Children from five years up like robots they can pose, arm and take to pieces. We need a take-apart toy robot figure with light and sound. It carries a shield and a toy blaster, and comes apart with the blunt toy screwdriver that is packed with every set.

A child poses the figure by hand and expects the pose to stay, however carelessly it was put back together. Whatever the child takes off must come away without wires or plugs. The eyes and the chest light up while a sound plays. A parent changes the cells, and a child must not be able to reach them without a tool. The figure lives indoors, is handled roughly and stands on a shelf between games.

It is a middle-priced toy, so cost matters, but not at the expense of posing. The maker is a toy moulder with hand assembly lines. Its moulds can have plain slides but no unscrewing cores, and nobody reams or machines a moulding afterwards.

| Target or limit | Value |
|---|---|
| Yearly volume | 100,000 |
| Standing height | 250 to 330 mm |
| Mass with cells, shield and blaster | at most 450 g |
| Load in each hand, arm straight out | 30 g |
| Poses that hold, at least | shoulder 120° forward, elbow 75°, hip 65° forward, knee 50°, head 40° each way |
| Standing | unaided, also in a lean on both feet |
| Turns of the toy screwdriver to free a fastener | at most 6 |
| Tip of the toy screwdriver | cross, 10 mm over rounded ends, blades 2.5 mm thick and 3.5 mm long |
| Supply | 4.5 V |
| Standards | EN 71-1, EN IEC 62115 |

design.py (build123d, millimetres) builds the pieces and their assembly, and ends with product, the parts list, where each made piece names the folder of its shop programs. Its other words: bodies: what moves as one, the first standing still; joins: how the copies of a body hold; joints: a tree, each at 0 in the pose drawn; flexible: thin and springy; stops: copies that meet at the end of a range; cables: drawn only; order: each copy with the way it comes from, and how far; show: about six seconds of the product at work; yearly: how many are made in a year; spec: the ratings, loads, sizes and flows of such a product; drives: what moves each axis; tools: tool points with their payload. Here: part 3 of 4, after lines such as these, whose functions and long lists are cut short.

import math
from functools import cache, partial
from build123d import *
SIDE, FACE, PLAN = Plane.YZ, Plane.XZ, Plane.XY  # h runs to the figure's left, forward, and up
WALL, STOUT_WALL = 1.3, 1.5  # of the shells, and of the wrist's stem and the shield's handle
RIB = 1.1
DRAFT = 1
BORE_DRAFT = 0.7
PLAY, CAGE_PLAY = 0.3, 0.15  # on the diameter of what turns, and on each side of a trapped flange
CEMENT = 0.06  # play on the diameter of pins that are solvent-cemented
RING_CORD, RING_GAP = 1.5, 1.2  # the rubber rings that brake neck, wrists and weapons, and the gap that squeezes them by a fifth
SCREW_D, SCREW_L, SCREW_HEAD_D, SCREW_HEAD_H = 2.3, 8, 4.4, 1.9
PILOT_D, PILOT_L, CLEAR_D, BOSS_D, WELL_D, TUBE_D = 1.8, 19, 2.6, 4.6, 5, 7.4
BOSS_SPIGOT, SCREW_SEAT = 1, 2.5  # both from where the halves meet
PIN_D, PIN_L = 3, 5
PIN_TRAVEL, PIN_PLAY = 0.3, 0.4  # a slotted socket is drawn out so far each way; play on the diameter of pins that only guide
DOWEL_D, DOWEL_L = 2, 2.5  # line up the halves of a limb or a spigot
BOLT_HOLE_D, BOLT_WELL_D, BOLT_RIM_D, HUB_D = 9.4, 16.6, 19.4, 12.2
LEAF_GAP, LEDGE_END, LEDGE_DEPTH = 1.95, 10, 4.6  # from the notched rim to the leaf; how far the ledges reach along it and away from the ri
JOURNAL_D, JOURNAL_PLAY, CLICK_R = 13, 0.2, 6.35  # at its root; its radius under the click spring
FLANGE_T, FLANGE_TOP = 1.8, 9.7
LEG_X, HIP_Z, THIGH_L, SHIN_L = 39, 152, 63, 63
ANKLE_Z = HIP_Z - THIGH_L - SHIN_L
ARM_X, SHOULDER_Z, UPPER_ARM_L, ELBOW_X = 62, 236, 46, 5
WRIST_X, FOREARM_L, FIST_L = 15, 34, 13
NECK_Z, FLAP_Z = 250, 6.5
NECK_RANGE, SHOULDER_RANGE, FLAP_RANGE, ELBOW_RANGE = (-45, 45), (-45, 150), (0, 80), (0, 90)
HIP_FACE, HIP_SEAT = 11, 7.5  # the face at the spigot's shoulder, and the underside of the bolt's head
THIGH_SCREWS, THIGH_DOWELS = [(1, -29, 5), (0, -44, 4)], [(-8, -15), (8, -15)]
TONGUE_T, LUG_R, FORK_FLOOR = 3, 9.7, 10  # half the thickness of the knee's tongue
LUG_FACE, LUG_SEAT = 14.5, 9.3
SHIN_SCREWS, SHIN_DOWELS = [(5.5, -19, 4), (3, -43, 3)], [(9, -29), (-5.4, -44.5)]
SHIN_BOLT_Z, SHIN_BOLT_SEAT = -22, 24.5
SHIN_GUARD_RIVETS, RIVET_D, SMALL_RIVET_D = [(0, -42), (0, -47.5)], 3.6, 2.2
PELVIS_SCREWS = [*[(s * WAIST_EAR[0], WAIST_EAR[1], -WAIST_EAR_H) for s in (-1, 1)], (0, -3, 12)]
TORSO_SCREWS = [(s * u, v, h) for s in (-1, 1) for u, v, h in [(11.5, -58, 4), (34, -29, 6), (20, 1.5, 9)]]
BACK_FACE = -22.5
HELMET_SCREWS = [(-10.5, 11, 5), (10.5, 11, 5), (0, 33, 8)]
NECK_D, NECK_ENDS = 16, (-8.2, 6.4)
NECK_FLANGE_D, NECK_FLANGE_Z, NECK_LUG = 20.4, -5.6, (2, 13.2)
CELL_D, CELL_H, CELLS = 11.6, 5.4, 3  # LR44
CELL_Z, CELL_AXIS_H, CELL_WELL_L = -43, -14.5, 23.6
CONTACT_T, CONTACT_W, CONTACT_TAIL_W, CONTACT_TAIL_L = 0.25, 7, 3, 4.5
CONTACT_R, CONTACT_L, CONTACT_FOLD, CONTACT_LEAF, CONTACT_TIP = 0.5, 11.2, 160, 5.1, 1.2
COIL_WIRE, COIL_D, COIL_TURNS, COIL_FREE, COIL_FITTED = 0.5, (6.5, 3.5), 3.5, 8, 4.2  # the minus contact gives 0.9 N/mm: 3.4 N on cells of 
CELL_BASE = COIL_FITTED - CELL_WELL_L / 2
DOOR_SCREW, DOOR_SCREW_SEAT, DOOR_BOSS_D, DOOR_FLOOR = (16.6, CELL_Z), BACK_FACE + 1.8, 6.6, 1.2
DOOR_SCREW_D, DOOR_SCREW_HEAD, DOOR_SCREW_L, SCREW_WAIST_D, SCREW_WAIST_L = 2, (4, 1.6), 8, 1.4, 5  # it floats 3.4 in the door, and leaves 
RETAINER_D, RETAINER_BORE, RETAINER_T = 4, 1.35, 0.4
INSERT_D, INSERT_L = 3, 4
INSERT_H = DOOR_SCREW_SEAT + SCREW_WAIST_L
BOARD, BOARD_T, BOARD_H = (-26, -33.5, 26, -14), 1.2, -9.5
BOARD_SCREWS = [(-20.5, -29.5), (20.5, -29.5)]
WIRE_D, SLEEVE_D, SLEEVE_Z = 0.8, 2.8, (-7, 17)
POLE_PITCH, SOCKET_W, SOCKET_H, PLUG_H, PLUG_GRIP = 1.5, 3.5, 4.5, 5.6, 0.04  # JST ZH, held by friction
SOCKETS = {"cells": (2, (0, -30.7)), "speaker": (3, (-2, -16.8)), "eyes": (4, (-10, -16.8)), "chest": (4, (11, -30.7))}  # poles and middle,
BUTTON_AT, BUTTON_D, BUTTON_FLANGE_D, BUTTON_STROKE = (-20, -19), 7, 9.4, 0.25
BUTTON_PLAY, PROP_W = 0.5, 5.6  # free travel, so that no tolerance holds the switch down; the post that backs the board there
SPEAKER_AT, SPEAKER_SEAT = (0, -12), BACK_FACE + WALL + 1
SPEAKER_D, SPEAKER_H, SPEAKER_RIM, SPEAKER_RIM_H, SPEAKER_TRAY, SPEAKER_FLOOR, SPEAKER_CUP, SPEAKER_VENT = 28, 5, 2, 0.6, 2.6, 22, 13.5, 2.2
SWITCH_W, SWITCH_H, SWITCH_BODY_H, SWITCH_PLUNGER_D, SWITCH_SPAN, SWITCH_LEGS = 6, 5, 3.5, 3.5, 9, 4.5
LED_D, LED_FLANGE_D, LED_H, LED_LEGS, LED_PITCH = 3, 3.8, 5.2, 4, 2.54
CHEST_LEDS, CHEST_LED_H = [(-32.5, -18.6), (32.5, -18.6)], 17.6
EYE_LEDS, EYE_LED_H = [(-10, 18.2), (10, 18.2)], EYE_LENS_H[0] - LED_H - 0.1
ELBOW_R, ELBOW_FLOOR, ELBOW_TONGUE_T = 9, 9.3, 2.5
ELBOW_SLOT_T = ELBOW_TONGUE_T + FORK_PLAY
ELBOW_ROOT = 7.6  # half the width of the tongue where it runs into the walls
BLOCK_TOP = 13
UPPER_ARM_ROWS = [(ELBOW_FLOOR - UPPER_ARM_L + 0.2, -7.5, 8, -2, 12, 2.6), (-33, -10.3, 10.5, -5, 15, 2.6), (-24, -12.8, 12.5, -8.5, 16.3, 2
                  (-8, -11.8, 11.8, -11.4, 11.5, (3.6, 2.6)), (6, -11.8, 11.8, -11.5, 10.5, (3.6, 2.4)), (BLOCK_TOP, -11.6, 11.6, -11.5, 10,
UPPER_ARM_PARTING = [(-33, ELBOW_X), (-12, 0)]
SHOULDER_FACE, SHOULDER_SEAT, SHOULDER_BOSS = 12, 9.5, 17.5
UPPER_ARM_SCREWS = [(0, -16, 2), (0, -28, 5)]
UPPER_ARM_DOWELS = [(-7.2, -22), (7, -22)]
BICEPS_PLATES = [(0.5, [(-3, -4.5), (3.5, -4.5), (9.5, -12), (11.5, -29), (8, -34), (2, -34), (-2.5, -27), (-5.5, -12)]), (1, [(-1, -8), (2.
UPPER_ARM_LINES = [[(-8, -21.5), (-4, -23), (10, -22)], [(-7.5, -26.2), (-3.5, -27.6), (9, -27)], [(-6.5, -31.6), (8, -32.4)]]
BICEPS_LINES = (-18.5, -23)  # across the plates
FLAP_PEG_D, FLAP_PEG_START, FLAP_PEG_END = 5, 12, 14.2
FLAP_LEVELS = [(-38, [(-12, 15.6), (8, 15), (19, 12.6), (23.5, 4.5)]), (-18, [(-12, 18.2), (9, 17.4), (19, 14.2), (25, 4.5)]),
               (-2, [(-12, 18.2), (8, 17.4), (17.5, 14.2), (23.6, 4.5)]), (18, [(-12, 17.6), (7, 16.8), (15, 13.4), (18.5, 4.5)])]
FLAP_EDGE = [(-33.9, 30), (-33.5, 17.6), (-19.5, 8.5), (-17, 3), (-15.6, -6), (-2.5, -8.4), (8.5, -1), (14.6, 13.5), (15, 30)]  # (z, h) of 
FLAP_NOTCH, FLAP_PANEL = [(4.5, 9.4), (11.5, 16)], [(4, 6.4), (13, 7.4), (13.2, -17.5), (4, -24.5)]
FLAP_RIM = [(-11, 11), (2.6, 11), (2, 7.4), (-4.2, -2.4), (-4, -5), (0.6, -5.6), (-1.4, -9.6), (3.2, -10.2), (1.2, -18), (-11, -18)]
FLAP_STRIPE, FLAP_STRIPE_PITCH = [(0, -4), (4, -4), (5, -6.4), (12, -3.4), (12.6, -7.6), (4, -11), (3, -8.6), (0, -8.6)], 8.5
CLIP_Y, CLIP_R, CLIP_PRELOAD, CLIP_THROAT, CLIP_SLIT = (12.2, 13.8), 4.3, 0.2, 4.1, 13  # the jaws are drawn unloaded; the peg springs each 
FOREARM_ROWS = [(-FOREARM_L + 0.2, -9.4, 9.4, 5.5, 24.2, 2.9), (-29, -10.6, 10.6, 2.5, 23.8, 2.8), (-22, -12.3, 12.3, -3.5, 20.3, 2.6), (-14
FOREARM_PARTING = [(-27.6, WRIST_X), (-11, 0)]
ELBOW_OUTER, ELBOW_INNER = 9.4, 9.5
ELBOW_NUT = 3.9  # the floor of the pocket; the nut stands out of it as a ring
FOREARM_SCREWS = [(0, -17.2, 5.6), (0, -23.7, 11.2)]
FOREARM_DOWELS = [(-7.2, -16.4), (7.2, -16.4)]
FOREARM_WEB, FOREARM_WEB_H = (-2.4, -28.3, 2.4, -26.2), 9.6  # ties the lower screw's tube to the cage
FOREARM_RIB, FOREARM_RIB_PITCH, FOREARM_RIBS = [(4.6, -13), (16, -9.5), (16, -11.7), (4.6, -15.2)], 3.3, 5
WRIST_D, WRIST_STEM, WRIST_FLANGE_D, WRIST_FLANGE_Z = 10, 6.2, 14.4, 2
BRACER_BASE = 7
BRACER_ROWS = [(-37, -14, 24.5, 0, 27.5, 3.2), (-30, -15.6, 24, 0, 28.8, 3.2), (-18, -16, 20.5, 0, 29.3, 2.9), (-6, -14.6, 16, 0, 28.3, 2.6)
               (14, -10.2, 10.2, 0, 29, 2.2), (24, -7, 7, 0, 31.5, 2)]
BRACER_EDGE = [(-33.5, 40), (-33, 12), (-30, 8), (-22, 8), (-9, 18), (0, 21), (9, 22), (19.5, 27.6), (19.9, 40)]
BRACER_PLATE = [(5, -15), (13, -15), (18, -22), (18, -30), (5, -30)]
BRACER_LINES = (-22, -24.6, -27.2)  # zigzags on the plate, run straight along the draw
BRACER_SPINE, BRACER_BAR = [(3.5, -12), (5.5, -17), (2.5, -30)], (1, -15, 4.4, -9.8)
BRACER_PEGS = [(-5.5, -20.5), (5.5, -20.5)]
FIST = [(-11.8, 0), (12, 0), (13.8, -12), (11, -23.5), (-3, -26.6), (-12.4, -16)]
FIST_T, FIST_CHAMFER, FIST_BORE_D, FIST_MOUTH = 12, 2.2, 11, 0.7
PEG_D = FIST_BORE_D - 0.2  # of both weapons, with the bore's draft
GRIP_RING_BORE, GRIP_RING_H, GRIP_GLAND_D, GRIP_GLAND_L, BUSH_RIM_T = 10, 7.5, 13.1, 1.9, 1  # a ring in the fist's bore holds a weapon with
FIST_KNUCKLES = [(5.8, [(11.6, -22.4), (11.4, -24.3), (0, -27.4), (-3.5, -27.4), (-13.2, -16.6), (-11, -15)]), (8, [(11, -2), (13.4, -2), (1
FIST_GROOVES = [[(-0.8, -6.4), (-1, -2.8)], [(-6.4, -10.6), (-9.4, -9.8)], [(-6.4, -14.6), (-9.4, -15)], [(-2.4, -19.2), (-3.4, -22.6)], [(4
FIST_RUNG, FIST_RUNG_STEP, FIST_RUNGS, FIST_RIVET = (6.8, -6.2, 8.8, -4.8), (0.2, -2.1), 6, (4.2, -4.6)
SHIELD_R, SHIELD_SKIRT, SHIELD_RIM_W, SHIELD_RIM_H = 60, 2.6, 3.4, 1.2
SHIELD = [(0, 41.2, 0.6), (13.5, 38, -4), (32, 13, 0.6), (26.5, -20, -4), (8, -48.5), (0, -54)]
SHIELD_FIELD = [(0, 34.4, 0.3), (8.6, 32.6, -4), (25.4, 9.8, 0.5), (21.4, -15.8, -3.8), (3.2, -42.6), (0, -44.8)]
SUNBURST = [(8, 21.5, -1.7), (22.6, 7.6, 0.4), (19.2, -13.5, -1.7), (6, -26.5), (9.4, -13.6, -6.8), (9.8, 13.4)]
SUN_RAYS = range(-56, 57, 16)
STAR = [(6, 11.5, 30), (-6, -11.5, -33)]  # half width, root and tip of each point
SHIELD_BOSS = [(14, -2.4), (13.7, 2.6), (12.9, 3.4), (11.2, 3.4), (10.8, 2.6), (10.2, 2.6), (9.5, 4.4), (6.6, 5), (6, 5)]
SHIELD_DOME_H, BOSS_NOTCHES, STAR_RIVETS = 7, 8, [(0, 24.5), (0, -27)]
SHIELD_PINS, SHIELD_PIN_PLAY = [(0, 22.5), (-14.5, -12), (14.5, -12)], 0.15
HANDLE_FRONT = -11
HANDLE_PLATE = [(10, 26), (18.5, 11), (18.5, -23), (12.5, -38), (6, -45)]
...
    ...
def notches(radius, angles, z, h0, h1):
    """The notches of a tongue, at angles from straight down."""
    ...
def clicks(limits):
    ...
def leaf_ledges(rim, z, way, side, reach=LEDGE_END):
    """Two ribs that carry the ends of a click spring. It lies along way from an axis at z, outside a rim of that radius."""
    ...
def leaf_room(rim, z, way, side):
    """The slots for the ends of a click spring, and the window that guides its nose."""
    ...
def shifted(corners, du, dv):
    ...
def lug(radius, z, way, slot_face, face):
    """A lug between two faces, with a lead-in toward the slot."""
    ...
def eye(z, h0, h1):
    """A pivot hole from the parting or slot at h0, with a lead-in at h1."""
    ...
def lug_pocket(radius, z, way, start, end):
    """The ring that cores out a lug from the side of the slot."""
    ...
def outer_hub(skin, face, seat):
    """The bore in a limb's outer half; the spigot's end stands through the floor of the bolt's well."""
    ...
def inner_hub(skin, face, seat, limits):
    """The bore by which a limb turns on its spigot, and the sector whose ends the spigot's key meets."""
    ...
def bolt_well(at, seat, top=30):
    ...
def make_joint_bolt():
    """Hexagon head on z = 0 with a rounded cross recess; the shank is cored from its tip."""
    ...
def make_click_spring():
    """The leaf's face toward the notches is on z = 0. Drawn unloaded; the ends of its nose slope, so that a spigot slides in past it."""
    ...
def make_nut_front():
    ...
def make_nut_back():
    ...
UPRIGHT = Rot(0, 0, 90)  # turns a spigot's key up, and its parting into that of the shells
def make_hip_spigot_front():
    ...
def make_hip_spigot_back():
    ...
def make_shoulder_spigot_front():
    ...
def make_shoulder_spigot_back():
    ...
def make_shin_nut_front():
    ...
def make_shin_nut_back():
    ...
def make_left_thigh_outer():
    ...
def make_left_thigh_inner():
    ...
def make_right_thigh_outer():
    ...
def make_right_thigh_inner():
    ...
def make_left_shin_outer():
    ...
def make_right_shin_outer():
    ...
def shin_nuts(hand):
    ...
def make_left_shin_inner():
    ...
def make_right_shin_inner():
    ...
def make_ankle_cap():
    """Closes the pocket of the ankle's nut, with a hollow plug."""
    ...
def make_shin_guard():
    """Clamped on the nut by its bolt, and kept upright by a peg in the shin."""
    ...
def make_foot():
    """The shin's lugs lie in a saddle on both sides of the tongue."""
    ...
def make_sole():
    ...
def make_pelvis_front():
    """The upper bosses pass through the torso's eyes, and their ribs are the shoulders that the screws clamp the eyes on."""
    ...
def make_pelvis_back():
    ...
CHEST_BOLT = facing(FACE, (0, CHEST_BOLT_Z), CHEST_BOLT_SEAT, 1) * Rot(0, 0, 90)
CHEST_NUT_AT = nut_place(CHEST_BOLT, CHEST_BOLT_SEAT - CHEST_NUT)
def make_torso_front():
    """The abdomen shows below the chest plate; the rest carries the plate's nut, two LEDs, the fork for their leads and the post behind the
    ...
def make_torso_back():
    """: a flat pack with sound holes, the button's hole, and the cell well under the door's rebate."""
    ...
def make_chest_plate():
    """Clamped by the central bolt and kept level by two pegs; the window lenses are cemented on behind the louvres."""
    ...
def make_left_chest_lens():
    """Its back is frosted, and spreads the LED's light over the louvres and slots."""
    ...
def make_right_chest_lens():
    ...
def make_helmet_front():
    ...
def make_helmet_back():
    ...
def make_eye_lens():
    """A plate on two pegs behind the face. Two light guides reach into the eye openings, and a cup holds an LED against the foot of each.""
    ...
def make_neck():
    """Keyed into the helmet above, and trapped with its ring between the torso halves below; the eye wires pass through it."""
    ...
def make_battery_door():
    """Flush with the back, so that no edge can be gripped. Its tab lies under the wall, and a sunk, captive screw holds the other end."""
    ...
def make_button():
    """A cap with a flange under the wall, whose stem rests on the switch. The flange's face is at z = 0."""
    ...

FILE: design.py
def contact_path():
    """Centre line of a contact from the tip of its tail: up the well's end, folded over, and turned back at the leaf's tip."""
    r = CONTACT_R + CONTACT_T / 2
    with BuildLine() as path:
        back = Line((CONTACT_T / 2, -CONTACT_TAIL_L), (CONTACT_T / 2, CONTACT_L))
        fold = JernArc(back @ 1, back % 1, r, -CONTACT_FOLD)
        leaf = PolarLine(fold @ 1, CONTACT_LEAF, direction=fold % 1)
        toe = JernArc(leaf @ 1, leaf % 1, r, -2 * (180 - CONTACT_FOLD))
        PolarLine(toe @ 1, CONTACT_TIP, direction=toe % 1)
    return path.wire()


def make_cell_contact():
    """Its shoulders stand on the well's floor at y = 0, and the tail goes through the floor, where it is soldered to its wire and locked with hot melt."""
    path = contact_path()
    with BuildPart() as contact:
        with BuildSketch(Plane.XZ.offset(CONTACT_TAIL_L)) as strip:
            with Locations((CONTACT_T / 2, 0)):
                Rectangle(CONTACT_T, CONTACT_W)
        sweep(strip.sketch, path)
        with Locations(*[(0, -CONTACT_TAIL_L, s * (CONTACT_W + CONTACT_TAIL_W) / 2) for s in (-1, 1)]):
            Box(2, 2 * CONTACT_TAIL_L, CONTACT_W, mode=Mode.SUBTRACT)
    return contact.part


def make_sound_board():
    """Seen from the back, with its parts toward the speaker: u of the torso is -x here."""
    u0, v0, u1, v1 = BOARD
    with BuildPart() as board:
        with BuildSketch():
            with Locations((0, (v0 + v1) / 2)):
                Rectangle(u1 - u0, v1 - v0)
            with Locations(*BOARD_SCREWS):
                Circle(CLEAR_D / 2, mode=Mode.SUBTRACT)
        extrude(amount=BOARD_T)
    return board.part


# ---------------------------------------------------------------- Bought parts


def make_screw():
    with BuildPart() as screw:
        with BuildSketch(Plane.XZ):
            with BuildLine():
                Polyline((0, -SCREW_L), (0.25, -SCREW_L), (SCREW_D / 2, 0.8 * SCREW_D - SCREW_L), (SCREW_D / 2, 0), (SCREW_HEAD_D / 2, 0),
                         (SCREW_HEAD_D / 2, 1.1), (1.45, SCREW_HEAD_H), (0, SCREW_HEAD_H), close=True)
            make_face()
        revolve(axis=Axis.Z)
        with Locations((0, 0, SCREW_HEAD_H)):
            for turn in (0, 90):
                Box(2.4, 0.5, 2, rotation=(0, 0, turn), mode=Mode.SUBTRACT)
    return screw.part


def make_door_screw():
    """M2, with the head of ISO 7045."""
    r, high = DOOR_SCREW_HEAD[0] / 2, DOOR_SCREW_HEAD[1]
    with BuildPart() as screw:
        with BuildSketch(Plane.XZ):
            with BuildLine():
                Polyline((0, -DOOR_SCREW_L), (0.75, -DOOR_SCREW_L), (DOOR_SCREW_D / 2, 0.25 - DOOR_SCREW_L), (DOOR_SCREW_D / 2, -SCREW_WAIST_L), (SCREW_WAIST_D / 2, -SCREW_WAIST_L),
                         (SCREW_WAIST_D / 2, 0), (r, 0), (r, 0.7), (1.2, high), (0, high), close=True)
            make_face()
        revolve(axis=Axis.Z)
        with Locations((0, 0, high)):
            for turn in (0, 90):
                Box(2, 0.5, 1.8, rotation=(0, 0, turn), mode=Mode.SUBTRACT)
    return screw.part


def tube(d, bore, length):
    """From z = 0 down."""
    with BuildPart() as body:
        Cylinder(d / 2, length, align=(Align.CENTER, Align.CENTER, Align.MAX))
        Hole(bore / 2)
    return body.part


def make_door_washer():
    return tube(RETAINER_D, RETAINER_BORE, RETAINER_T)


def make_door_insert():
    return tube(INSERT_D, DOOR_SCREW_D, INSERT_L)


def make_cell_spring():
    """A conical coil on a plate with a tail, placed like the other contact; the coil is drawn as a shell of its fitted length."""
    foot, tip = (d / 2 for d in COIL_D)
    with BuildPart() as contact:
        with BuildSketch(Plane.YZ):
            with Locations((CONTACT_L / 2, 0)):
                Rectangle(CONTACT_L, CONTACT_W)
            with Locations((-CONTACT_TAIL_L / 2, 0)):
                Rectangle(CONTACT_TAIL_L, CONTACT_TAIL_W)
        extrude(amount=CONTACT_T)
        with BuildSketch(Plane.XY.shift_origin((0, CELL_D / 2 + 0.1, 0))):
            Polygon((CONTACT_T, foot - COIL_WIRE), (COIL_FITTED, tip - COIL_WIRE), (COIL_FITTED, tip), (CONTACT_T, foot), align=None)
        revolve(axis=Axis((0, CELL_D / 2 + 0.1, 0), (1, 0, 0)))
    return contact.part


def plug_section(poles, grip=0):
    """A plug's body, with the two ribs that key it; grip is how much wider it is than its socket."""
    u, v = poles * POLE_PITCH / 2 + 0.25 + grip / 2, SOCKET_W / 2
    return both([(0, 0.5 - v), (u, 0.5 - v), (u, v), (u - 0.6, v), (u - 0.6, v - 0.6), (0, v - 0.6)])


def zh_socket(poles):
    """Stands on the board at z = 0."""
    with BuildPart() as shroud:
        Box((poles + 1) * POLE_PITCH, SOCKET_W, SOCKET_H, align=(Align.CENTER, Align.CENTER, Align.MIN))
        cut(pad(PLAN, plug_section(poles), 1, SOCKET_H, 0))
    return shroud.part


def zh_plug(poles):
    """As it sits in its socket."""
    with BuildPart() as plug:
        add(pad(PLAN, plug_section(poles, PLUG_GRIP), 1, SOCKET_H, 0))
        with Locations((0, 0, SOCKET_H)):
            Box((poles + 1) * POLE_PITCH, SOCKET_W, PLUG_H - SOCKET_H, align=(Align.CENTER, Align.CENTER, Align.MIN))
    return plug.part


def make_cell_socket():
    return zh_socket(SOCKETS["cells"][0])


def make_cell_plug():
    return zh_plug(SOCKETS["cells"][0])


def make_speaker_socket():
    return zh_socket(SOCKETS["speaker"][0])


def make_speaker_plug():
    return zh_plug(SOCKETS["speaker"][0])


def make_light_socket():
    return zh_socket(SOCKETS["eyes"][0])


def make_light_plug():
    return zh_plug(SOCKETS["eyes"][0])


def make_ring(bore):
    with BuildPart() as ring:
        Torus((bore + RING_CORD) / 2, RING_CORD / 2)
    return ring.part


def make_neck_ring():
    return make_ring(NECK_D)


def make_wrist_ring():
    return make_ring(WRIST_D)


def make_grip_ring():
    return make_ring(GRIP_RING_BORE)


def make_wire_sleeve():
    return tube(SLEEVE_D, SLEEVE_D - 0.6, SLEEVE_Z[1] - SLEEVE_Z[0])


def make_cell():
    with BuildPart() as cell:
        Cylinder(CELL_D / 2, CELL_H - 0.4, align=(Align.CENTER, Align.CENTER, Align.MIN))
        fillet(cell.edges().filter_by(GeomType.CIRCLE), 0.4)
        Cylinder(CELL_D / 2 - 1.3, CELL_H, align=(Align.CENTER, Align.CENTER, Align.MIN))
    return cell.part


def make_led():
    with BuildPart() as led:
        Cylinder(LED_D / 2, LED_H, align=(Align.CENTER, Align.CENTER, Align.MIN))
        fillet(led.faces().sort_by(Axis.Z)[-1].edges(), 1.4)
        Cylinder(LED_FLANGE_D / 2, 1, align=(Align.CENTER, Align.CENTER, Align.MIN))
        with GridLocations(LED_PITCH, 0, 2, 1):
            Box(0.5, 0.5, LED_LEGS, align=(Align.CENTER, Align.CENTER, Align.MAX))
    return led.part


def make_switch_body():
    with BuildPart() as body:
        Box(SWITCH_W, SWITCH_W, SWITCH_BODY_H, align=(Align.CENTER, Align.CENTER, Align.MIN))
        with GridLocations(0, SWITCH_LEGS, 1, 2):
            Box(SWITCH_SPAN, 0.7, 0.3, align=(Align.CENTER, Align.CENTER, Align.MIN))
        with Locations((0, 0, SWITCH_BODY_H - 0.8 - BUTTON_STROKE)):
            Cylinder(SWITCH_PLUNGER_D / 2 + 0.1, 2, align=(Align.CENTER, Align.CENTER, Align.MIN), mode=Mode.SUBTRACT)
    return body.part


def make_switch_plunger():
    with BuildPart() as plunger:
        with Locations((0, 0, SWITCH_BODY_H - 0.8)):
            Cylinder(SWITCH_PLUNGER_D / 2, SWITCH_H - SWITCH_BODY_H + 0.8, align=(Align.CENTER, Align.CENTER, Align.MIN))
        chamfer(plunger.faces().sort_by(Axis.Z)[-1].edges(), 0.15)
    return plunger.part


def make_speaker_basket():
    a, b, g = SPEAKER_D / 2 - SPEAKER_RIM - 0.8, SPEAKER_FLOOR / 2, -SPEAKER_RIM_H
    with BuildPart() as basket:
        with BuildSketch(Plane.XZ):  # 0.5 mm sheet, pressed to a tray with a flat rim
            with BuildLine():
                Polyline((0, -SPEAKER_TRAY), (b, -SPEAKER_TRAY), (a, g), (SPEAKER_D / 2, g), (SPEAKER_D / 2, g - 0.5), (a + 0.5, g - 0.5), (b + 0.4, -SPEAKER_TRAY - 0.5), (0, -SPEAKER_TRAY - 0.5), close=True)
            make_face()
        revolve(axis=Axis.Z)
        with PolarLocations((SPEAKER_CUP + SPEAKER_FLOOR) / 4, 6):
            Cylinder(SPEAKER_VENT / 2, 100, mode=Mode.SUBTRACT)
        with Locations((0, 0, -SPEAKER_H)):
            Cylinder(SPEAKER_CUP / 2, SPEAKER_H - SPEAKER_TRAY, align=(Align.CENTER, Align.CENTER, Align.MIN))  # the magnet in its cup
        fillet(basket.edges().group_by(Axis.Z)[0], 0.5)
    return basket.part


def make_speaker_cone():
    a, g, c = SPEAKER_D / 2 - SPEAKER_RIM, -SPEAKER_RIM_H, SPEAKER_CUP * 0.36
    roll, low = 0.07 * SPEAKER_D, -SPEAKER_TRAY + 0.6
    with BuildPart() as cone:
        with BuildSketch(Plane.XZ):  # rim, roll, cone and dome: one curve drawn twice, 0.25 mm apart
            with BuildLine():
                for up in (0, 0.25):
                    Line((a - 0.02, g + up), (a - 0.8, g + up))
                    ThreePointArc((a - 0.8, g + up), (a - 0.8 - roll / 2, g + up + 0.1 * roll), (a - 0.8 - roll, g + up))
                    Line((a - 0.8 - roll, g + up), (c, low + up))
                    ThreePointArc((c, low + up), (c / 2, low + up + 0.19 * c), (0, low + up + 0.25 * c))
                Line((a - 0.02, g), (a - 0.02, g + 0.25))
                Line((0, low + 0.25 * c), (0, low + 0.25 * c + 0.25))
            make_face()
        revolve(axis=Axis.Z)
    return cone.part


def make_speaker_gasket():
    with BuildPart() as gasket:
        Cylinder(SPEAKER_D / 2, SPEAKER_RIM_H, align=(Align.CENTER, Align.CENTER, Align.MAX))
        Cylinder(SPEAKER_D / 2 - SPEAKER_RIM, SPEAKER_RIM_H, align=(Align.CENTER, Align.CENTER, Align.MAX), mode=Mode.SUBTRACT)
    return gasket.part


def make_speaker_terminals():
    wide = (SPEAKER_FLOOR - SPEAKER_CUP) / 2 - 0.6
    with BuildPart() as terminals:
        with Locations((0, -(SPEAKER_FLOOR + SPEAKER_CUP) / 4, -SPEAKER_TRAY - 0.5)):
            Box(SPEAKER_CUP * 0.38, wide, 0.6, align=(Align.CENTER, Align.CENTER, Align.MAX))
        with Locations((-SPEAKER_CUP * 0.1, -(SPEAKER_FLOOR + SPEAKER_CUP) / 4, -SPEAKER_TRAY - 1.1), (SPEAKER_CUP * 0.1, -(SPEAKER_FLOOR + SPEAKER_CUP) / 4, -SPEAKER_TRAY - 1.1)):
            Cylinder(min(wide, SPEAKER_CUP * 0.2) * 0.4, 0.2, align=(Align.CENTER, Align.CENTER, Align.MAX))  # solder
    return terminals.part


# ---------------------------------------------------------------- Arms; the left one is drawn and the right one mirrored


def upper_arm_skin(side):
    return form(SIDE, UPPER_ARM_ROWS, side, UPPER_ARM_PARTING)


def upper_arm_half(side):
    """The shell that both halves start from, with its plates and half of the elbow's tongue; the outer one has the guard's two pegs."""
    skin, swing, face = upper_arm_skin(side), (-ELBOW_RANGE[1], -ELBOW_RANGE[0]), ELBOW_X + side * ELBOW_TONGUE_T
    blade = shifted(tongue(ELBOW_R, ELBOW_FLOOR, swing, 0)[2:-1], 0, -UPPER_ARM_L)
    with BuildPart() as half:
        add(skin(0))
        for proud, plate in BICEPS_PLATES:
            emboss(skin, proud, pad(FACE, plate, 3, 16, 0))
        engrave(skin, -0.1, *[pad(SIDE, rect(-16, z - 0.4, -8, z + 0.4), -8, 14, 0) for z in BICEPS_LINES])
        engrave(skin, 0.35, *[pad(SIDE, band(line, 0.7), ELBOW_X + side * 3, ELBOW_X + side * 18, -BORE_DRAFT) for line in UPPER_ARM_LINES])
        add(bevelled(SIDE, blade + [(ELBOW_R, -UPPER_ARM_L), *[(s * ELBOW_ROOT, UPPER_ARM_ROWS[0][0] + 1.2) for s in (1, -1)]], ELBOW_X, face))
        if side > 0:
            add([post(SIDE, (0, 0), BOLT_RIM_D + 0.4, 2, SHOULDER_BOSS), post(FACE, (0, FLAP_Z), FLAP_PEG_D, -FLAP_PEG_END, FLAP_PEG_END, 0)])
        cut(skin(WALL), *eye(-UPPER_ARM_L, ELBOW_X, face), *notches(ELBOW_R, clicks(swing), -UPPER_ARM_L, ELBOW_X, face))
        cut(beyond(SIDE, side, UPPER_ARM_PARTING) - [post(FACE, (0, FLAP_Z), FLAP_PEG_D + 2, s * FLAP_PEG_START, s * (FLAP_PEG_END + 1), 0) for s in (-1, 1)])
        stand(skin, *dowels(SIDE, UPPER_ARM_DOWELS, side, UPPER_ARM_PARTING))
    return half.part


@cache
def make_left_upper_arm_outer():
    with BuildPart() as half:
        add(upper_arm_half(1))
        stand(upper_arm_skin(1), *screw_bosses(SIDE, UPPER_ARM_SCREWS, 1))
        outer_hub(upper_arm_skin(1), SHOULDER_FACE, SHOULDER_SEAT)
    return half.part


@cache
def make_left_upper_arm_inner():
    with BuildPart() as half:
        add(upper_arm_half(-1))
        inner_hub(upper_arm_skin(-1), SHOULDER_FACE, SHOULDER_SEAT, SHOULDER_RANGE)
        stand(upper_arm_skin(-1), *screw_tubes(SIDE, UPPER_ARM_SCREWS, -1))
        cut(*screw_holes(SIDE, UPPER_ARM_SCREWS, -1))
    return half.part


def make_right_upper_arm_outer():
    return mirror(make_left_upper_arm_outer(), Plane.YZ)


def make_right_upper_arm_inner():
    return mirror(make_left_upper_arm_inner(), Plane.YZ)


@cache
def flap_skin(wall):
    return stack(PLAN, [(z, half + [(u, -v) for u, v in half[::-1]]) for z, half in FLAP_LEVELS], wall)


def make_shoulder_guard():
    """Two forks clip on the block's pegs. A tongue lies on the block's top when the guard is down, and meets it with its tip when it is up."""
    r, throat = FLAP_PEG_D / 2, CLIP_THROAT / 2
    lip = -math.sqrt(r ** 2 - (throat + CLIP_PRELOAD) ** 2)
    seat = within(post(FACE, (0, CLIP_PRELOAD), FLAP_PEG_D, -21, 21, 0), [post(FACE, (0, -CLIP_PRELOAD), FLAP_PEG_D, -20, 20, 0)])
    top = BLOCK_TOP - FLAP_Z
    tip = top * tan(FLAP_RANGE[1] / 2)
    stripes = [shifted(both(FLAP_STRIPE), 0, (1 - k) * FLAP_STRIPE_PITCH) for k in range(3)]
    with BuildPart() as fork:
        add(pad(FACE, [(-3, CLIP_R - 0.2), (20, CLIP_R + 0.2), (20, -CLIP_R - 0.2), (-3, 0.2 - CLIP_R)], -20, 20, 0))
        add([pad(SIDE, rect(s * CLIP_Y[0], -6, s * CLIP_Y[1], 6), 20, -3, BORE_DRAFT, -0.15) for s in (-1, 1)], mode=Mode.INTERSECT)
        cut(*seat, pad(FACE, [(-3.1, 3.2), (lip, throat), (lip, -throat), (-3.1, -3.2)], -20, 20, 0),
            pad(FACE, [(0, 0.8), (CLIP_SLIT, 0.6, 0.6), (CLIP_SLIT, -0.6), (0, -0.8)], -20, 20, 0))
    with BuildPart() as guard:
        add(flap_skin(0))
        engrave(flap_skin, 0.3, pad(SIDE, both(FLAP_PANEL), 12, 29, -DRAFT))
        emboss(flap_skin, 0.5, pad(FACE, FLAP_RIM, -20, 20, 0), *[pad(SIDE, stripe, 12, 29) for stripe in stripes])
        cut(flap_skin(WALL))
        cut(beyond(SIDE, 1, FLAP_EDGE), pad(SIDE, both(FLAP_NOTCH), 8, 29, -DRAFT))
        stand(flap_skin, *fork.solids(), pad(SIDE, rect(-3.5, top - 0.4, 3.5, top + 1.7), 23, tip, 1.5 * DRAFT))
    return guard.part


def forearm_skin(side):
    return form(SIDE, FOREARM_ROWS, side, FOREARM_PARTING)


def wrist_seat():
    return post(PLAN, (WRIST_X, 0), WRIST_D + PLAY, -FOREARM_L - 1, WRIST_STEM + 0.3 - FOREARM_L, 0)


def forearm_half(side):
    """The shell that both halves start from, with its ribs, its lug, the click spring's seat and the cage for the fist's flange."""
    skin, face, z = forearm_skin(side), ELBOW_OUTER if side > 0 else ELBOW_INNER, WRIST_FLANGE_Z - FOREARM_L
    ribs = [shifted(FOREARM_RIB, 0, -(k + 0.6) * FOREARM_RIB_PITCH) for k in range(FOREARM_RIBS)]
    with BuildPart() as half:
        add(skin(0))
        emboss(skin, 0.55, *[pad(SIDE, rib, 8 - side * 9, 8 + side * 18, BORE_DRAFT) for rib in pair(*ribs)])
        add(lug(ELBOW_R, 0, -1, side * ELBOW_SLOT_T, side * face))
        cut(skin(WALL))
        stand(skin, *[rib.moved(Pos(-2 * side, 0, 0)) for rib in leaf_ledges(ELBOW_R, 0, -1, side, 13)])
        cut(beyond(SIDE, side, FOREARM_PARTING))
        stand(skin, cage(SIDE, -12, z + CAGE_PLAY - 0.02, 12, z + FLANGE_T + RING_GAP - CAGE_PLAY, side, WRIST_X), *dowels(SIDE, FOREARM_DOWELS, side, FOREARM_PARTING))
        cut(wrist_seat(), *leaf_room(ELBOW_R, 0, -1, side))
    return half.part


@cache
def make_left_forearm_outer():
    with BuildPart() as half:
        add(forearm_half(1))
        stand(forearm_skin(1), *screw_bosses(SIDE, FOREARM_SCREWS, 1))
        cut(lug_pocket(ELBOW_R, 0, -1, ELBOW_SLOT_T, ELBOW_OUTER - WALL), *eye(0, ELBOW_SLOT_T, ELBOW_OUTER), post(SIDE, (0, 0), BOLT_RIM_D + PLAY, ELBOW_OUTER, 16, -DRAFT),
            *[post(SIDE, peg, PIN_D + PLAY, 12, 24, -DRAFT) for peg in BRACER_PEGS])
    return half.part


@cache
def forearm_inner():
    with BuildPart() as half:
        add(forearm_half(-1))
        stand(forearm_skin(-1), *screw_tubes(SIDE, FOREARM_SCREWS, -1), pad(SIDE, rect(*FOREARM_WEB), FOREARM_WEB_H, -12, -BORE_DRAFT))
        cut(*screw_holes(SIDE, FOREARM_SCREWS, -1))
    return half.part


def make_right_forearm_outer():
    return mirror(make_left_forearm_outer(), Plane.YZ)

def forearm_nuts(hand):
    seat = ELBOW_OUTER + WALL
    return [(nut_place(facing(SIDE, (0, 0), seat, 1, hand), seat + ELBOW_NUT), ELBOW_NUT - ELBOW_SLOT_T, ELBOW_INNER - ELBOW_NUT)]


def make_left_forearm_inner():
    return pocketed(forearm_inner(), forearm_nuts(1))


def make_right_forearm_inner():
    return pocketed(mirror(forearm_inner(), Plane.YZ), forearm_nuts(-1))


def bracer_skin(wall):
    return form(SIDE, BRACER_ROWS, 1, [(0, BRACER_BASE)])(wall)


@cache
def make_left_forearm_guard():
    """Its hub lies under the head of the elbow's bolt, and two pegs tie it to the forearm."""
    with BuildPart() as guard:
        add(bracer_skin(0))
        emboss(bracer_skin, 0.55, pad(FACE, BRACER_PLATE, -26, 20, 0), pad(SIDE, both(BRACER_SPINE), 24, 32))
        emboss(bracer_skin, 1.3, *[pad(SIDE, bar, 24, 32) for bar in pair(rect(*BRACER_BAR))])
        engrave(bracer_skin, -0.15, *[pad(SIDE, rect(-19, z - 0.3, -11, z + 0.3), 9.5, 19, -DRAFT) for z in BRACER_LINES])
        cut(bracer_skin(WALL))
        cut(beyond(SIDE, 1, BRACER_EDGE))
        stand(bracer_skin, post(SIDE, (0, 0), BOLT_RIM_D, ELBOW_OUTER, 32, -DRAFT), *[pin(SIDE, peg, PIN_D + 0.3, 31, 15) for peg in BRACER_PEGS])
        cut(bolt_well((0, 0), ELBOW_OUTER + WALL, 35), post(SIDE, (0, 0), BOLT_HOLE_D, ELBOW_OUTER, ELBOW_OUTER + WALL, -3))
    return guard.part


def make_right_forearm_guard():
    return mirror(make_left_forearm_guard(), Plane.YZ)


def chamfered(corners, top, chamfer_size, wall=0):
    """A block from the parting to top, with draft and a chamfered edge. With wall: the room inside it."""
    way = math.copysign(1, top)
    shoulder = abs(top) - chamfer_size - 0.4 * wall
    lean = shoulder * tan(1.5 * DRAFT)
    with BuildPart() as block:
        loft([FACE.offset(way * h) * outline(corners, wall + inset) for h, inset in [(0, 0), (shoulder, lean), (abs(top) - wall, lean + max(chamfer_size - 0.6 * wall, 0.2))]], ruled=True)
    return block.solid()


def fist_room():
    """Cored out from the back, round the bore."""
    return pad(FACE, FIST, -FIST_T, FIST_T - 2, BORE_DRAFT, 1.8) - post(FACE, (0, -FIST_L), GRIP_GLAND_D + 2.4, BUSH_RIM_T - FIST_T, FIST_T, -BORE_DRAFT)


@cache
def make_left_fist():
    rungs = [shifted(rect(*FIST_RUNG), k * FIST_RUNG_STEP[0], k * FIST_RUNG_STEP[1]) for k in range(FIST_RUNGS)]
    with BuildPart() as fist:
        add([chamfered(FIST, FIST_T, FIST_CHAMFER), chamfered(FIST, -FIST_T, 0.6)])
        add([both_ways(corners, depth, 2 * DRAFT) for depth, corners in FIST_KNUCKLES])
        add([*within(both_ways(rect(-8, -1, 8, WRIST_STEM), 8), [post(PLAN, (0, 0), WRIST_D, -2, WRIST_STEM + 1, 0)]), *flange(WRIST_FLANGE_D, WRIST_FLANGE_Z, WRIST_FLANGE_Z + FLANGE_T)])
        cut(fist_room(), post(PLAN, (0, 0), WRIST_D - 2 * STOUT_WALL, WRIST_STEM, -0.6))
        cut(post(FACE, (0, -FIST_L), GRIP_GLAND_D, GRIP_RING_H, -FIST_T, -BORE_DRAFT), post(FACE, (0, -FIST_L), FIST_BORE_D, FIST_T, 0), mouth(FACE, (0, -FIST_L), FIST_BORE_D, FIST_T, -1, FIST_MOUTH),
            *[pad(FACE, groove, FIST_T, FIST_T - 0.4, 10) for groove in [*[band(line, 0.8) for line in FIST_GROOVES], *rungs]])
        cut(post(FACE, FIST_RIVET, SMALL_RIVET_D, FIST_T, FIST_T - 0.4, 10) - post(FACE, FIST_RIVET, SMALL_RIVET_D - 1, FIST_T - 0.4, FIST_T, 10))
    return fist.part


def make_right_fist():
    return mirror(make_left_fist(), Plane.YZ)


def make_fist_bush():
    """Cemented in from the back of the fist, with its rim on z = 0; it shuts the grip ring in and is the rest of the bore."""
    length = FIST_T - BUSH_RIM_T + GRIP_RING_H - GRIP_GLAND_L
    foot = GRIP_GLAND_D + 2 * (length + GRIP_GLAND_L) * tan(BORE_DRAFT) - CEMENT
    with BuildPart() as bush:
        add([post(PLAN, (0, 0), GRIP_GLAND_D + 2.4, 0, -BUSH_RIM_T, 10), post(PLAN, (0, 0), foot, 0, length)])
        chamfer(bush.faces().sort_by(Axis.Z)[-1].edges(), 0.2)
        cut(post(PLAN, (0, 0), FIST_BORE_D - 0.15, length, -BUSH_RIM_T, 0.5))
    return bush.part


# ---------------------------------------------------------------- Shield and blaster


def shield_skin(wall):
    return post(PLAN, (0, SHIELD_R), 2 * (SHIELD_R - wall), -90, 80, 0)


def shield_boss(wall):
    """Two rings and a dome. With wall: the room under them."""
    rim = SHIELD_BOSS[-1]
    with BuildPart() as boss:
        with BuildSketch(PLAN):
            with BuildLine():
                if wall:
                    Polyline((0, 4), (SHIELD_BOSS[0][0] - wall + 0.2, 4), (SHIELD_BOSS[1][0] - wall, wall - 2.6), (9.4, wall - 2.8), (8.6, wall - 5), (4, wall - 6.4), (0, wall - SHIELD_DOME_H + 0.2), close=True)
                else:
                    Polyline((0, -SHIELD_DOME_H), (0, -SHIELD_BOSS[0][1]), *[(r, -h) for r, h in SHIELD_BOSS])
                    TangentArc((0, -SHIELD_DOME_H), (rim[0], -rim[1]), tangent=(1, 0))
            make_face()
        revolve(axis=Axis.Y)
    return boss.solid()


def make_shield():
    edge = both(SHIELD)
    rays = [band([polar(17, a), polar(30, a)], 0.7) for a in SUN_RAYS]
    with BuildPart() as shield:
        add(within(shield_skin(-SHIELD_RIM_H), [pad(FACE, edge, -14, 3)]))
        engrave(shield_skin, 0, pad(FACE, edge, -14, 3, -DRAFT, SHIELD_RIM_W + 0.3))
        emboss(shield_skin, 1, pad(FACE, both(SHIELD_FIELD), -8, 3, 3))
        engrave(shield_skin, -0.2, *[pad(FACE, panel, -8, 3, -DRAFT) for panel in pair(SUNBURST)])
        emboss(shield_skin, 0.6, *within(pad(FACE, SUNBURST, -7, 2, 0, -0.3) + pad(FACE, flip(SUNBURST), -7, 2, 0, -0.3), [pad(FACE, ray, -7, 2, 0) for ray in pair(*rays)]))
        add([stack(FACE, [(0.4, [(-w, root), (w, root), (0, tip)]), (3, [(-0.3, root), (0.3, root), (0, root + tip / 20)])]) for w, root, tip in STAR])
        add([shield_boss(0), *[post(FACE, spot, SMALL_RIVET_D + 0.4, 0.4, 2.2, 12) for spot in STAR_RIVETS]])
        cut(*[pad(FACE, band([polar(r, 360 * (k + 0.5) / BOSS_NOTCHES) for r in (7, 10.2)], 1.2), 5.2, 4.2, 15) for k in range(BOSS_NOTCHES)])
        cut(shield_skin(SHIELD_SKIRT), *within(shield_skin(WALL - 0.3), [pad(FACE, edge, -14, 3, DRAFT, WALL)]))
        cut(shield_boss(WALL))
        stand(shield_skin, *[socket(FACE, spot, PIN_D + 2 * RIB, PIN_D, HANDLE_FRONT, 1) for spot in SHIELD_PINS])
    return shield.part


def spike(root, tip, wall=0):
    """A ridged spike on the handle's plate. With wall: the hollow behind it."""
    along = (Vector(tip) - Vector(root)).normalized()
    across, back = along.cross(Vector(0, 0, 1)), HANDLE_FRONT - STOUT_WALL

    def kite(width, heel, length, end):
        points = [Vector(root) - along * heel + across * (s * width / 2) for s in (-1, 1)] + [Vector(root) + along * length + across * (s * end / 2) for s in (1, -1)]
        return [(p.X, p.Y) for p in points]

    length = (Vector(tip) - Vector(root)).length
    if wall:
        return stack(FACE, [(back, kite(SPIKE_W - 11, 1.4, length - 10, 1)), (HANDLE_FRONT + SPIKE_H - 2.2, kite(1, 0.8, 6, 0.5))])
    return stack(FACE, [(back, kite(SPIKE_W, 3.3, length, 1.6)), (HANDLE_FRONT - 0.2, kite(SPIKE_W - 0.2, 3.2, length - 0.1, 1.5)), (HANDLE_FRONT + SPIKE_H, kite(0.6, 2.6, 9, 0.4))])


def handle_window():
    """The mould reaches the front of the peg through the plate."""
    corners = rect(-FIST_BORE_D / 2 - 1.4, HANDLE_POST[1] - HANDLE_PEG_L - 1.5, FIST_BORE_D / 2 + 1.4, HANDLE_POST[1] + 0.3)
    return pad(FACE, corners, HANDLE_AXIS, HANDLE_FRONT + SPIKE_H, -BORE_DRAFT)


def make_shield_handle():
    """The plate behind the shield, with its four spikes, and a ribbed post from which the peg goes down into the fist but for the spikes."""
    back, top, end = HANDLE_FRONT - STOUT_WALL, HANDLE_POST[1], HANDLE_POST[1] - HANDLE_PEG_L
    spikes = [(root, tip) for root, tip in SPIKES] + [tuple(flip(ends)) for ends in SPIKES]
    slope = [(-back - 1, HANDLE_POST[3] - 2), (HANDLE_RIB_H - back, HANDLE_POST[3] - 2), (1 - back, HANDLE_RIB_END + 1), (-back - 1, HANDLE_RIB_END + 1)]
    with BuildPart() as handle:
        add(pad(FACE, both(HANDLE_PLATE), back, HANDLE_FRONT, 3))
        add([spike(*ends) for ends in spikes])
        add(pad(FACE, rect(*HANDLE_POST), back, HANDLE_AXIS - FIST_BORE_D / 2 - 0.6))
        add(within(pad(SIDE, slope, -8, 8, 0), [pad(FACE, rib, back - HANDLE_RIB_H, back, -DRAFT) for rib in pair(rect(HANDLE_POST[2] - RIB - 0.3, HANDLE_POST[3] - 1, HANDLE_POST[2] - 0.3, HANDLE_RIB_END))]))
        cut(*[spike(*ends, WALL) for ends in spikes], handle_window())
        peg = pin(PLAN, (0, 0), PEG_D, top, end, 1) + post(PLAN, (0, 0), PEG_D, top, top + 1, 0)
        add([Pos(0, -HANDLE_AXIS, 0) * solid for solid in within(both_ways(rect(-8, end + 0.1, 8, top + 2), 8), [peg])])
        cut(pad(FACE, shifted(rect(*HANDLE_POST), 0, 0.3), HANDLE_FRONT + 1, HANDLE_AXIS - 4, DRAFT, STOUT_WALL + 0.3), pad(FACE, slot((0, top - 4), (0, end + 4.5), 4.6), HANDLE_AXIS + 6, HANDLE_AXIS - 2.6, 2))
        add([pin(FACE, spot, PIN_D - SHIELD_PIN_PLAY, HANDLE_FRONT, HANDLE_FRONT + PIN_L) for spot in SHIELD_PINS])
    return handle.part


@cache
def blaster_skin(wall):
    d = PEG_D - 2 * GRIP_WALL * wall / WALL
    grip = post(PLAN, (0, 0), d, GRIP_Z, GRIP_Z - GRIP_L + wall) + post(PLAN, (0, 0), d, GRIP_Z, GRIP_Z + 2.5, 0)
    with BuildPart() as body:
        add([chamfered(corners, top, edge, wall) for top, edge, corners in BLASTER_BLOCKS])
        add(within(both_ways(rect(-9, GRIP_Z - GRIP_L + wall + 0.1, 9, 0), 9), [grip]))
    return body.solid()


@cache
def blaster_half():
    with BuildPart() as half:
        add(blaster_skin(0))
        add(post(PLAN, (0, 0), PEG_D + 2 * (FIST_MOUTH + 0.3), GRIP_Z + 0.3, GRIP_Z - FIST_MOUTH - 0.3, 45))
        add([pad(FACE, corners, 0, top, 10) for top, corners in BLASTER_FINS])
        add([pad(FACE, corners, 0, top, STOCK_RIB_DRAFT) for top, corners in STOCK_RIBS])
        add([pad(FACE, corners, h - 1, h + 0.7, 15) for h, corners in BLASTER_PLATES])
        cut(*[pad(FACE, slot(a, b, width), h, h - 0.35, 15) for h, a, b, width in BLASTER_SLOTS])
        cut(*[pad(FACE, corners, h, h - 0.35, 15) for h, corners in BLASTER_POCKETS + [(h, band(line, 0.7)) for h, line in BLASTER_LINES]])
        add([post(FACE, spot, d, h, h + 0.4, 30) for h, spot, d in BLASTER_RIVETS])
        engrave(lambda depth: post(PLAN, (0, 0), PEG_D - 2 * depth, GRIP_Z, GRIP_Z - GRIP_L), 0.35, *[pad(FACE, shifted(rect(*GRIP_GROOVE), 0, -k * GRIP_GROOVE_PITCH), -1, 7, -DRAFT) for k in range(GRIP_GROOVES)])
        cut(blaster_skin(WALL))
        cut(beyond(FACE, 1))
        stand(blaster_skin, *[pad(FACE, rib, 0, 14, -0.6) for rib in pair(rect(*GRIP_RIB))], pad(FACE, rect(-4, GRIP_Z - GRIP_L, 4, GRIP_PLUG_Z + 2.1), 0, 6, -0.6))
    return half.part


def make_blaster_right():
    """The half with the sockets."""
    with BuildPart() as half:
        add(blaster_half())
        stand(blaster_skin, *[socket(FACE, spot, PIN_D + 2 * RIB, PIN_D, 0, 1, 14) for spot in (BLASTER_DATUM, *BLASTER_GUIDES)])
        stand(blaster_skin, slotted_socket(FACE, MUZZLE_SLOT, BLASTER_DATUM, PIN_D + 2 * RIB, PIN_D, 0, 1, 14))
        cut(post(FACE, (0, GRIP_PLUG_Z), DOWEL_D, 0, DOWEL_L + 0.8))
    return half.part


def make_blaster_left():
    """The half with the pins."""
    with BuildPart() as half:
        add(blaster_half())
        stand(blaster_skin, *[post(FACE, spot, PIN_D + 0.6, 0, 14, -BORE_DRAFT) for spot in (BLASTER_DATUM, MUZZLE_SLOT, *BLASTER_GUIDES)])
        add([pin(FACE, spot, PIN_D - CEMENT, 0, -BLASTER_PIN_L) for spot in (BLASTER_DATUM, MUZZLE_SLOT)])
        add([*[pin(FACE, spot, PIN_D - PIN_PLAY, 0, -BLASTER_PIN_L) for spot in BLASTER_GUIDES], pin(FACE, (0, GRIP_PLUG_Z), DOWEL_D - PIN_PLAY, 0, -DOWEL_L)])
        mirror(half.part, Plane.XZ, mode=Mode.REPLACE)
    return half.part


# ---------------------------------------------------------------- Where the links stand; -1 is the figure's right side and 1 its left

SIDES = {"right": -1, "left": 1}
TORSO, PELVIS, HEAD = Pos(0, 0, SHOULDER_Z), Pos(0, 0, HIP_Z), Pos(0, 0, NECK_Z)
THIGH = {s: Pos(s * LEG_X, 0, HIP_Z) for s in SIDES.values()}
SHIN = {s: THIGH[s] * Pos(0, 0, -THIGH_L) for s in SIDES.values()}
FOOT = {s: SHIN[s] * Pos(0, 0, -SHIN_L) for s in SIDES.values()}
UPPER_ARM = {s: TORSO * Pos(s * ARM_X, 0, 0) * Rot(-POSE["shoulder"][s > 0], 0, 0) for s in SIDES.values()}
FLAP = {s: UPPER_ARM[s] * Pos(0, 0, FLAP_Z) * Rot(0, 0, 90 - 90 * s) * Rot(0, -POSE["guard"][s > 0], 0) for s in SIDES.values()}
FOREARM = {s: UPPER_ARM[s] * Pos(s * ELBOW_X, 0, -UPPER_ARM_L) * Rot(-POSE["elbow"][s > 0], 0, 0) for s in SIDES.values()}
HAND = {s: FOREARM[s] * Pos(s * WRIST_X, 0, -FOREARM_L) * Rot(0, 0, POSE["wrist"][s > 0]) for s in SIDES.values()}
BORE = {s: HAND[s] * Pos(0, -FIST_T, -FIST_L) * Rot(90, 0, 0) for s in SIDES.values()}  # at the mouth, z out of the bore, -y past the knuckles
SHIELD_AT = BORE[-1] * Rot(0, 0, SHIELD_TURN) * Pos(0, HANDLE_AXIS, -HANDLE_POST[1])
BLASTER_AT = BORE[1] * Rot(0, 0, BLASTER_TURN - 90) * Pos(0, 0, -GRIP_Z)


def screwed(link, plane, screws, hand=1):
    return [link * facing(plane, (u, v), h - SCREW_SEAT, -1, hand) for u, v, h in screws]


BOARD_AT = TORSO * facing(FACE, (0, 0), BOARD_H + BOARD_T, -1)
SPEAKER = TORSO * facing(FACE, SPEAKER_AT, SPEAKER_SEAT, -1)
SWITCH = TORSO * facing(FACE, BUTTON_AT, BOARD_H, -1)
LEDS = [*[HEAD * facing(FACE, led, EYE_LED_H, 1) for led in EYE_LEDS], *[TORSO * facing(FACE, led, CHEST_LED_H - 1, 1) for led in CHEST_LEDS]]
PLUGS = {name: TORSO * facing(FACE, at, BOARD_H + BOARD_T, 1) for name, (_, at) in SOCKETS.items()}
CONTACTS = [TORSO * Pos(s * CELL_WELL_L / 2, -CELL_AXIS_H - CELL_D / 2 - 0.1, CELL_Z) * Rot(0, 90 + 90 * s, 0) for s in SIDES.values()]
SCREWS = {"helmet": screwed(HEAD, FACE, HELMET_SCREWS), "torso": screwed(TORSO, FACE, TORSO_SCREWS), "pelvis": screwed(PELVIS, FACE, PELVIS_SCREWS),
          "board": [TORSO * facing(FACE, spot, BOARD_H + BOARD_T, 1) for spot in BOARD_SCREWS],
          **{f"{name} {link}": screwed(places[s], SIDE, screws, s) for name, s in SIDES.items()
             for link, places, screws in [("thigh", THIGH, THIGH_SCREWS), ("shin", SHIN, SHIN_SCREWS), ("upper arm", UPPER_ARM, UPPER_ARM_SCREWS), ("forearm", FOREARM, FOREARM_SCREWS)]}}
JOINT_BOLTS = {f"{name} {joint}": link * facing(SIDE, (0, 0), 0, 1, s) * seat for name, s in SIDES.items()
               for joint, link, seat in [("hip", THIGH[s], Pos(0, 0, HIP_SEAT)), ("knee", SHIN[s], Pos(0, 0, LUG_SEAT)), ("ankle", FOOT[s], Pos(0, 0, LUG_SEAT)),
                                         ("shoulder", TORSO * Pos(s * ARM_X, 0, 0), Pos(0, 0, SHOULDER_SEAT)), ("elbow", FOREARM[s], Pos(0, 0, ELBOW_OUTER + WALL))]}
ARMOUR_BOLTS = {"torso": TORSO * CHEST_BOLT, **{f"{name} shin": SHIN[s] * facing(FACE, (0, SHIN_BOLT_Z), SHIN_BOLT_SEAT, 1) for name, s in SIDES.items()}}
BOLTS = JOINT_BOLTS | ARMOUR_BOLTS
NUTS = {"torso": TORSO * CHEST_NUT_AT, **{f"{name} {joint}": link * nut[0] for name, s in SIDES.items()
                                          for joint, link, nut in zip(("knee", "ankle", "elbow"), (SHIN[s], SHIN[s], FOREARM[s]), shin_nuts(s) + forearm_nuts(s))}}
SHIN_NUTS = [ARMOUR_BOLTS[f"{name} shin"] * Pos(0, 0, -WALL) * UPRIGHT for name in SIDES]
SHOULDER_SPIGOTS = [TORSO * facing(SIDE, (0, 0), ARM_X - SHOULDER_FACE, 1, s) * UPRIGHT for s in SIDES.values()]
HIP_SPIGOTS = [PELVIS * facing(SIDE, (0, 0), LEG_X - HIP_FACE, 1, s) * UPRIGHT for s in SIDES.values()]
LEAVES = {f"{name} {joint}": link * Pos(0, 0, -rim - LEAF_GAP) for name, s in SIDES.items()
          for joint, link, rim in [("hip", THIGH[s], CLICK_R), ("knee", SHIN[s], LUG_R), ("ankle", FOOT[s] * Rot(180, 0, 0), LUG_R), ("shoulder", UPPER_ARM[s], CLICK_R), ("elbow", FOREARM[s], ELBOW_R)]}

if __name__ == "__main__":
    screw, joint_bolt, click_spring, nut_front, nut_back = make_screw(), make_joint_bolt(), make_click_spring(), make_nut_front(), make_nut_back()
    shoulder_spigot_front, shoulder_spigot_back, hip_spigot_front, hip_spigot_back = make_shoulder_spigot_front(), make_shoulder_spigot_back(), make_hip_spigot_front(), make_hip_spigot_back()
    shin_nut_front, shin_nut_back, fist_bush, grip_ring = make_shin_nut_front(), make_shin_nut_back(), make_fist_bush(), make_grip_ring()
    shin_guard, foot, sole, shoulder_guard = make_shin_guard(), make_foot(), make_sole(), make_shoulder_guard()
    ankle_cap, wrist_ring, led, cell, light_socket, light_plug = make_ankle_cap(), make_wrist_ring(), make_led(), make_cell(), make_light_socket(), make_light_plug()
    assembly = Compound(children=[
        TORSO * make_torso_front(),  # Torso front-1
        TORSO * make_torso_back(),  # Torso back-1
        TORSO * make_chest_plate(),  # Chest plate-1
        TORSO * make_right_chest_lens(),  # Right chest lens-1
        TORSO * make_left_chest_lens(),  # Left chest lens-1
        TORSO * make_battery_door(),  # Battery door-1
        TORSO * facing(FACE, DOOR_SCREW, DOOR_SCREW_SEAT, -1) * make_door_screw(),  # Door screw-1
        TORSO * facing(FACE, DOOR_SCREW, INSERT_H - RETAINER_T, -1) * make_door_washer(),  # Door washer-1
        TORSO * facing(FACE, DOOR_SCREW, INSERT_H, -1) * make_door_insert(),  # Door insert-1
        TORSO * facing(FACE, BUTTON_AT, BACK_FACE + WALL + BUTTON_PLAY, -1) * make_button(),  # Button-1
        BOARD_AT * make_sound_board(),  # Sound board-1
        SWITCH * make_switch_body(),  # Switch body-1
        SWITCH * make_switch_plunger(),  # Switch plunger-1
        SPEAKER * make_speaker_basket(),  # Speaker basket-1
        SPEAKER * make_speaker_cone(),  # Speaker cone-1
        SPEAKER * make_speaker_gasket(),  # Speaker gasket-1
        SPEAKER * make_speaker_terminals(),  # Speaker terminals-1
        *[place * led for place in LEDS],  # LED
        PLUGS["cells"] * make_cell_socket(),  # Cell socket-1
        PLUGS["cells"] * make_cell_plug(),  # Cell plug-1
        PLUGS["speaker"] * make_speaker_socket(),  # Speaker socket-1
        PLUGS["speaker"] * make_speaker_plug(),  # Speaker plug-1
        *[PLUGS[name] * light_socket for name in ("eyes", "chest")],  # Light socket
        *[PLUGS[name] * light_plug for name in ("eyes", "chest")],  # Light plug
        CONTACTS[0] * make_cell_contact(),  # Cell contact-1
        CONTACTS[1] * make_cell_spring(),  # Cell spring-1
        *[TORSO * facing(SIDE, (-CELL_AXIS_H, CELL_Z), -CELL_BASE - (k + 1) * CELL_H, 1) * cell for k in range(CELLS)],  # Cell
        PELVIS * make_pelvis_front(),  # Pelvis front-1
        PELVIS * make_pelvis_back(),  # Pelvis back-1
        *[place * shoulder_spigot_front for place in SHOULDER_SPIGOTS],  # Shoulder spigot front
        *[place * shoulder_spigot_back for place in SHOULDER_SPIGOTS],  # Shoulder spigot back
        *[place * hip_spigot_front for place in HIP_SPIGOTS],  # Hip spigot front
        *[place * hip_spigot_back for place in HIP_SPIGOTS],  # Hip spigot back
        *[place * click_spring for place in LEAVES.values()],  # Click spring
        HEAD * make_helmet_front(),  # Helmet front-1
        HEAD * make_helmet_back(),  # Helmet back-1

        HEAD * make_eye_lens(),  # Eye lens-1
        HEAD * make_neck(),  # Neck-1
        HEAD * Pos(0, 0, NECK_FLANGE_Z - RING_CORD / 2) * make_neck_ring(),  # Neck ring-1
        HEAD * Pos(0, 0, SLEEVE_Z[1]) * make_wire_sleeve(),  # Wire sleeve-1
        THIGH[-1] * make_right_thigh_outer(),  # Right thigh outer-1
        THIGH[-1] * make_right_thigh_inner(),  # Right thigh inner-1
        THIGH[1] * make_left_thigh_outer(),  # Left thigh outer-1
        THIGH[1] * make_left_thigh_inner(),  # Left thigh inner-1
        SHIN[-1] * make_right_shin_outer(),  # Right shin outer-1
        SHIN[-1] * make_right_shin_inner(),  # Right shin inner-1
        SHIN[1] * make_left_shin_outer(),  # Left shin outer-1
        SHIN[1] * make_left_shin_inner(),  # Left shin inner-1
        *[place * shin_nut_front for place in SHIN_NUTS],  # Shin nut front
        *[place * shin_nut_back for place in SHIN_NUTS],  # Shin nut back
        *[place * nut_front for place in NUTS.values()],  # Nut front
        *[place * nut_back for place in NUTS.values()],  # Nut back
        *[FOOT[s] * facing(SIDE, (0, 0), -LUG_FACE, 1, s) * ankle_cap for s in (-1, 1)],  # Ankle cap
        *[SHIN[s] * shin_guard for s in (-1, 1)],  # Shin guard
        *[FOOT[s] * foot for s in (-1, 1)],  # Foot
        *[FOOT[s] * Pos(0, 0, -ANKLE_Z) * sole for s in (-1, 1)],  # Sole
        UPPER_ARM[-1] * make_right_upper_arm_outer(),  # Right upper arm outer-1
        UPPER_ARM[-1] * make_right_upper_arm_inner(),  # Right upper arm inner-1
        UPPER_ARM[1] * make_left_upper_arm_outer(),  # Left upper arm outer-1
        UPPER_ARM[1] * make_left_upper_arm_inner(),  # Left upper arm inner-1
        *[FLAP[s] * shoulder_guard for s in (-1, 1)],  # Shoulder guard
        FOREARM[-1] * make_right_forearm_outer(),  # Right forearm outer-1
        FOREARM[-1] * make_right_forearm_inner(),  # Right forearm inner-1
        FOREARM[1] * make_left_forearm_outer(),  # Left forearm outer-1
        FOREARM[1] * make_left_forearm_inner(),  # Left forearm inner-1
        FOREARM[-1] * make_right_forearm_guard(),  # Right forearm guard-1
        FOREARM[1] * make_left_forearm_guard(),  # Left forearm guard-1
        HAND[-1] * make_right_fist(),  # Right fist-1
        HAND[1] * make_left_fist(),  # Left fist-1
        *[HAND[s] * Pos(0, 0, WRIST_FLANGE_Z + FLANGE_T + RING_CORD / 2) * wrist_ring for s in (-1, 1)],  # Wrist ring
        *[BORE[s] * Pos(0, 0, GRIP_RING_H - FIST_T - RING_CORD / 2) * grip_ring for s in (-1, 1)],  # Grip ring
        *[BORE[s] * Pos(0, 0, BUSH_RIM_T - 2 * FIST_T) * fist_bush for s in (-1, 1)],  # Fist bush
        SHIELD_AT * make_shield(),  # Shield-1
        SHIELD_AT * make_shield_handle(),  # Shield handle-1
        BLASTER_AT * make_blaster_right(),  # Blaster right-1
        BLASTER_AT * make_blaster_left(),  # Blaster left-1
        *[place * joint_bolt for place in BOLTS.values()],  # Joint bolt
        *[place * screw for places in SCREWS.values() for place in places],  # Screw
    ])

# ---------------------------------------------------------------- The product

TEAL, GREY, DARK, BLACK = "#12aebb plastic", "#78838a plastic", "#5f686c plastic", "#232323 plastic"
ORANGE, RED, GOLD, BLUE = "#fb9a3c plastic", "#f5362c plastic", "#f2c53d plastic", "#2fd0ff clear plastic"
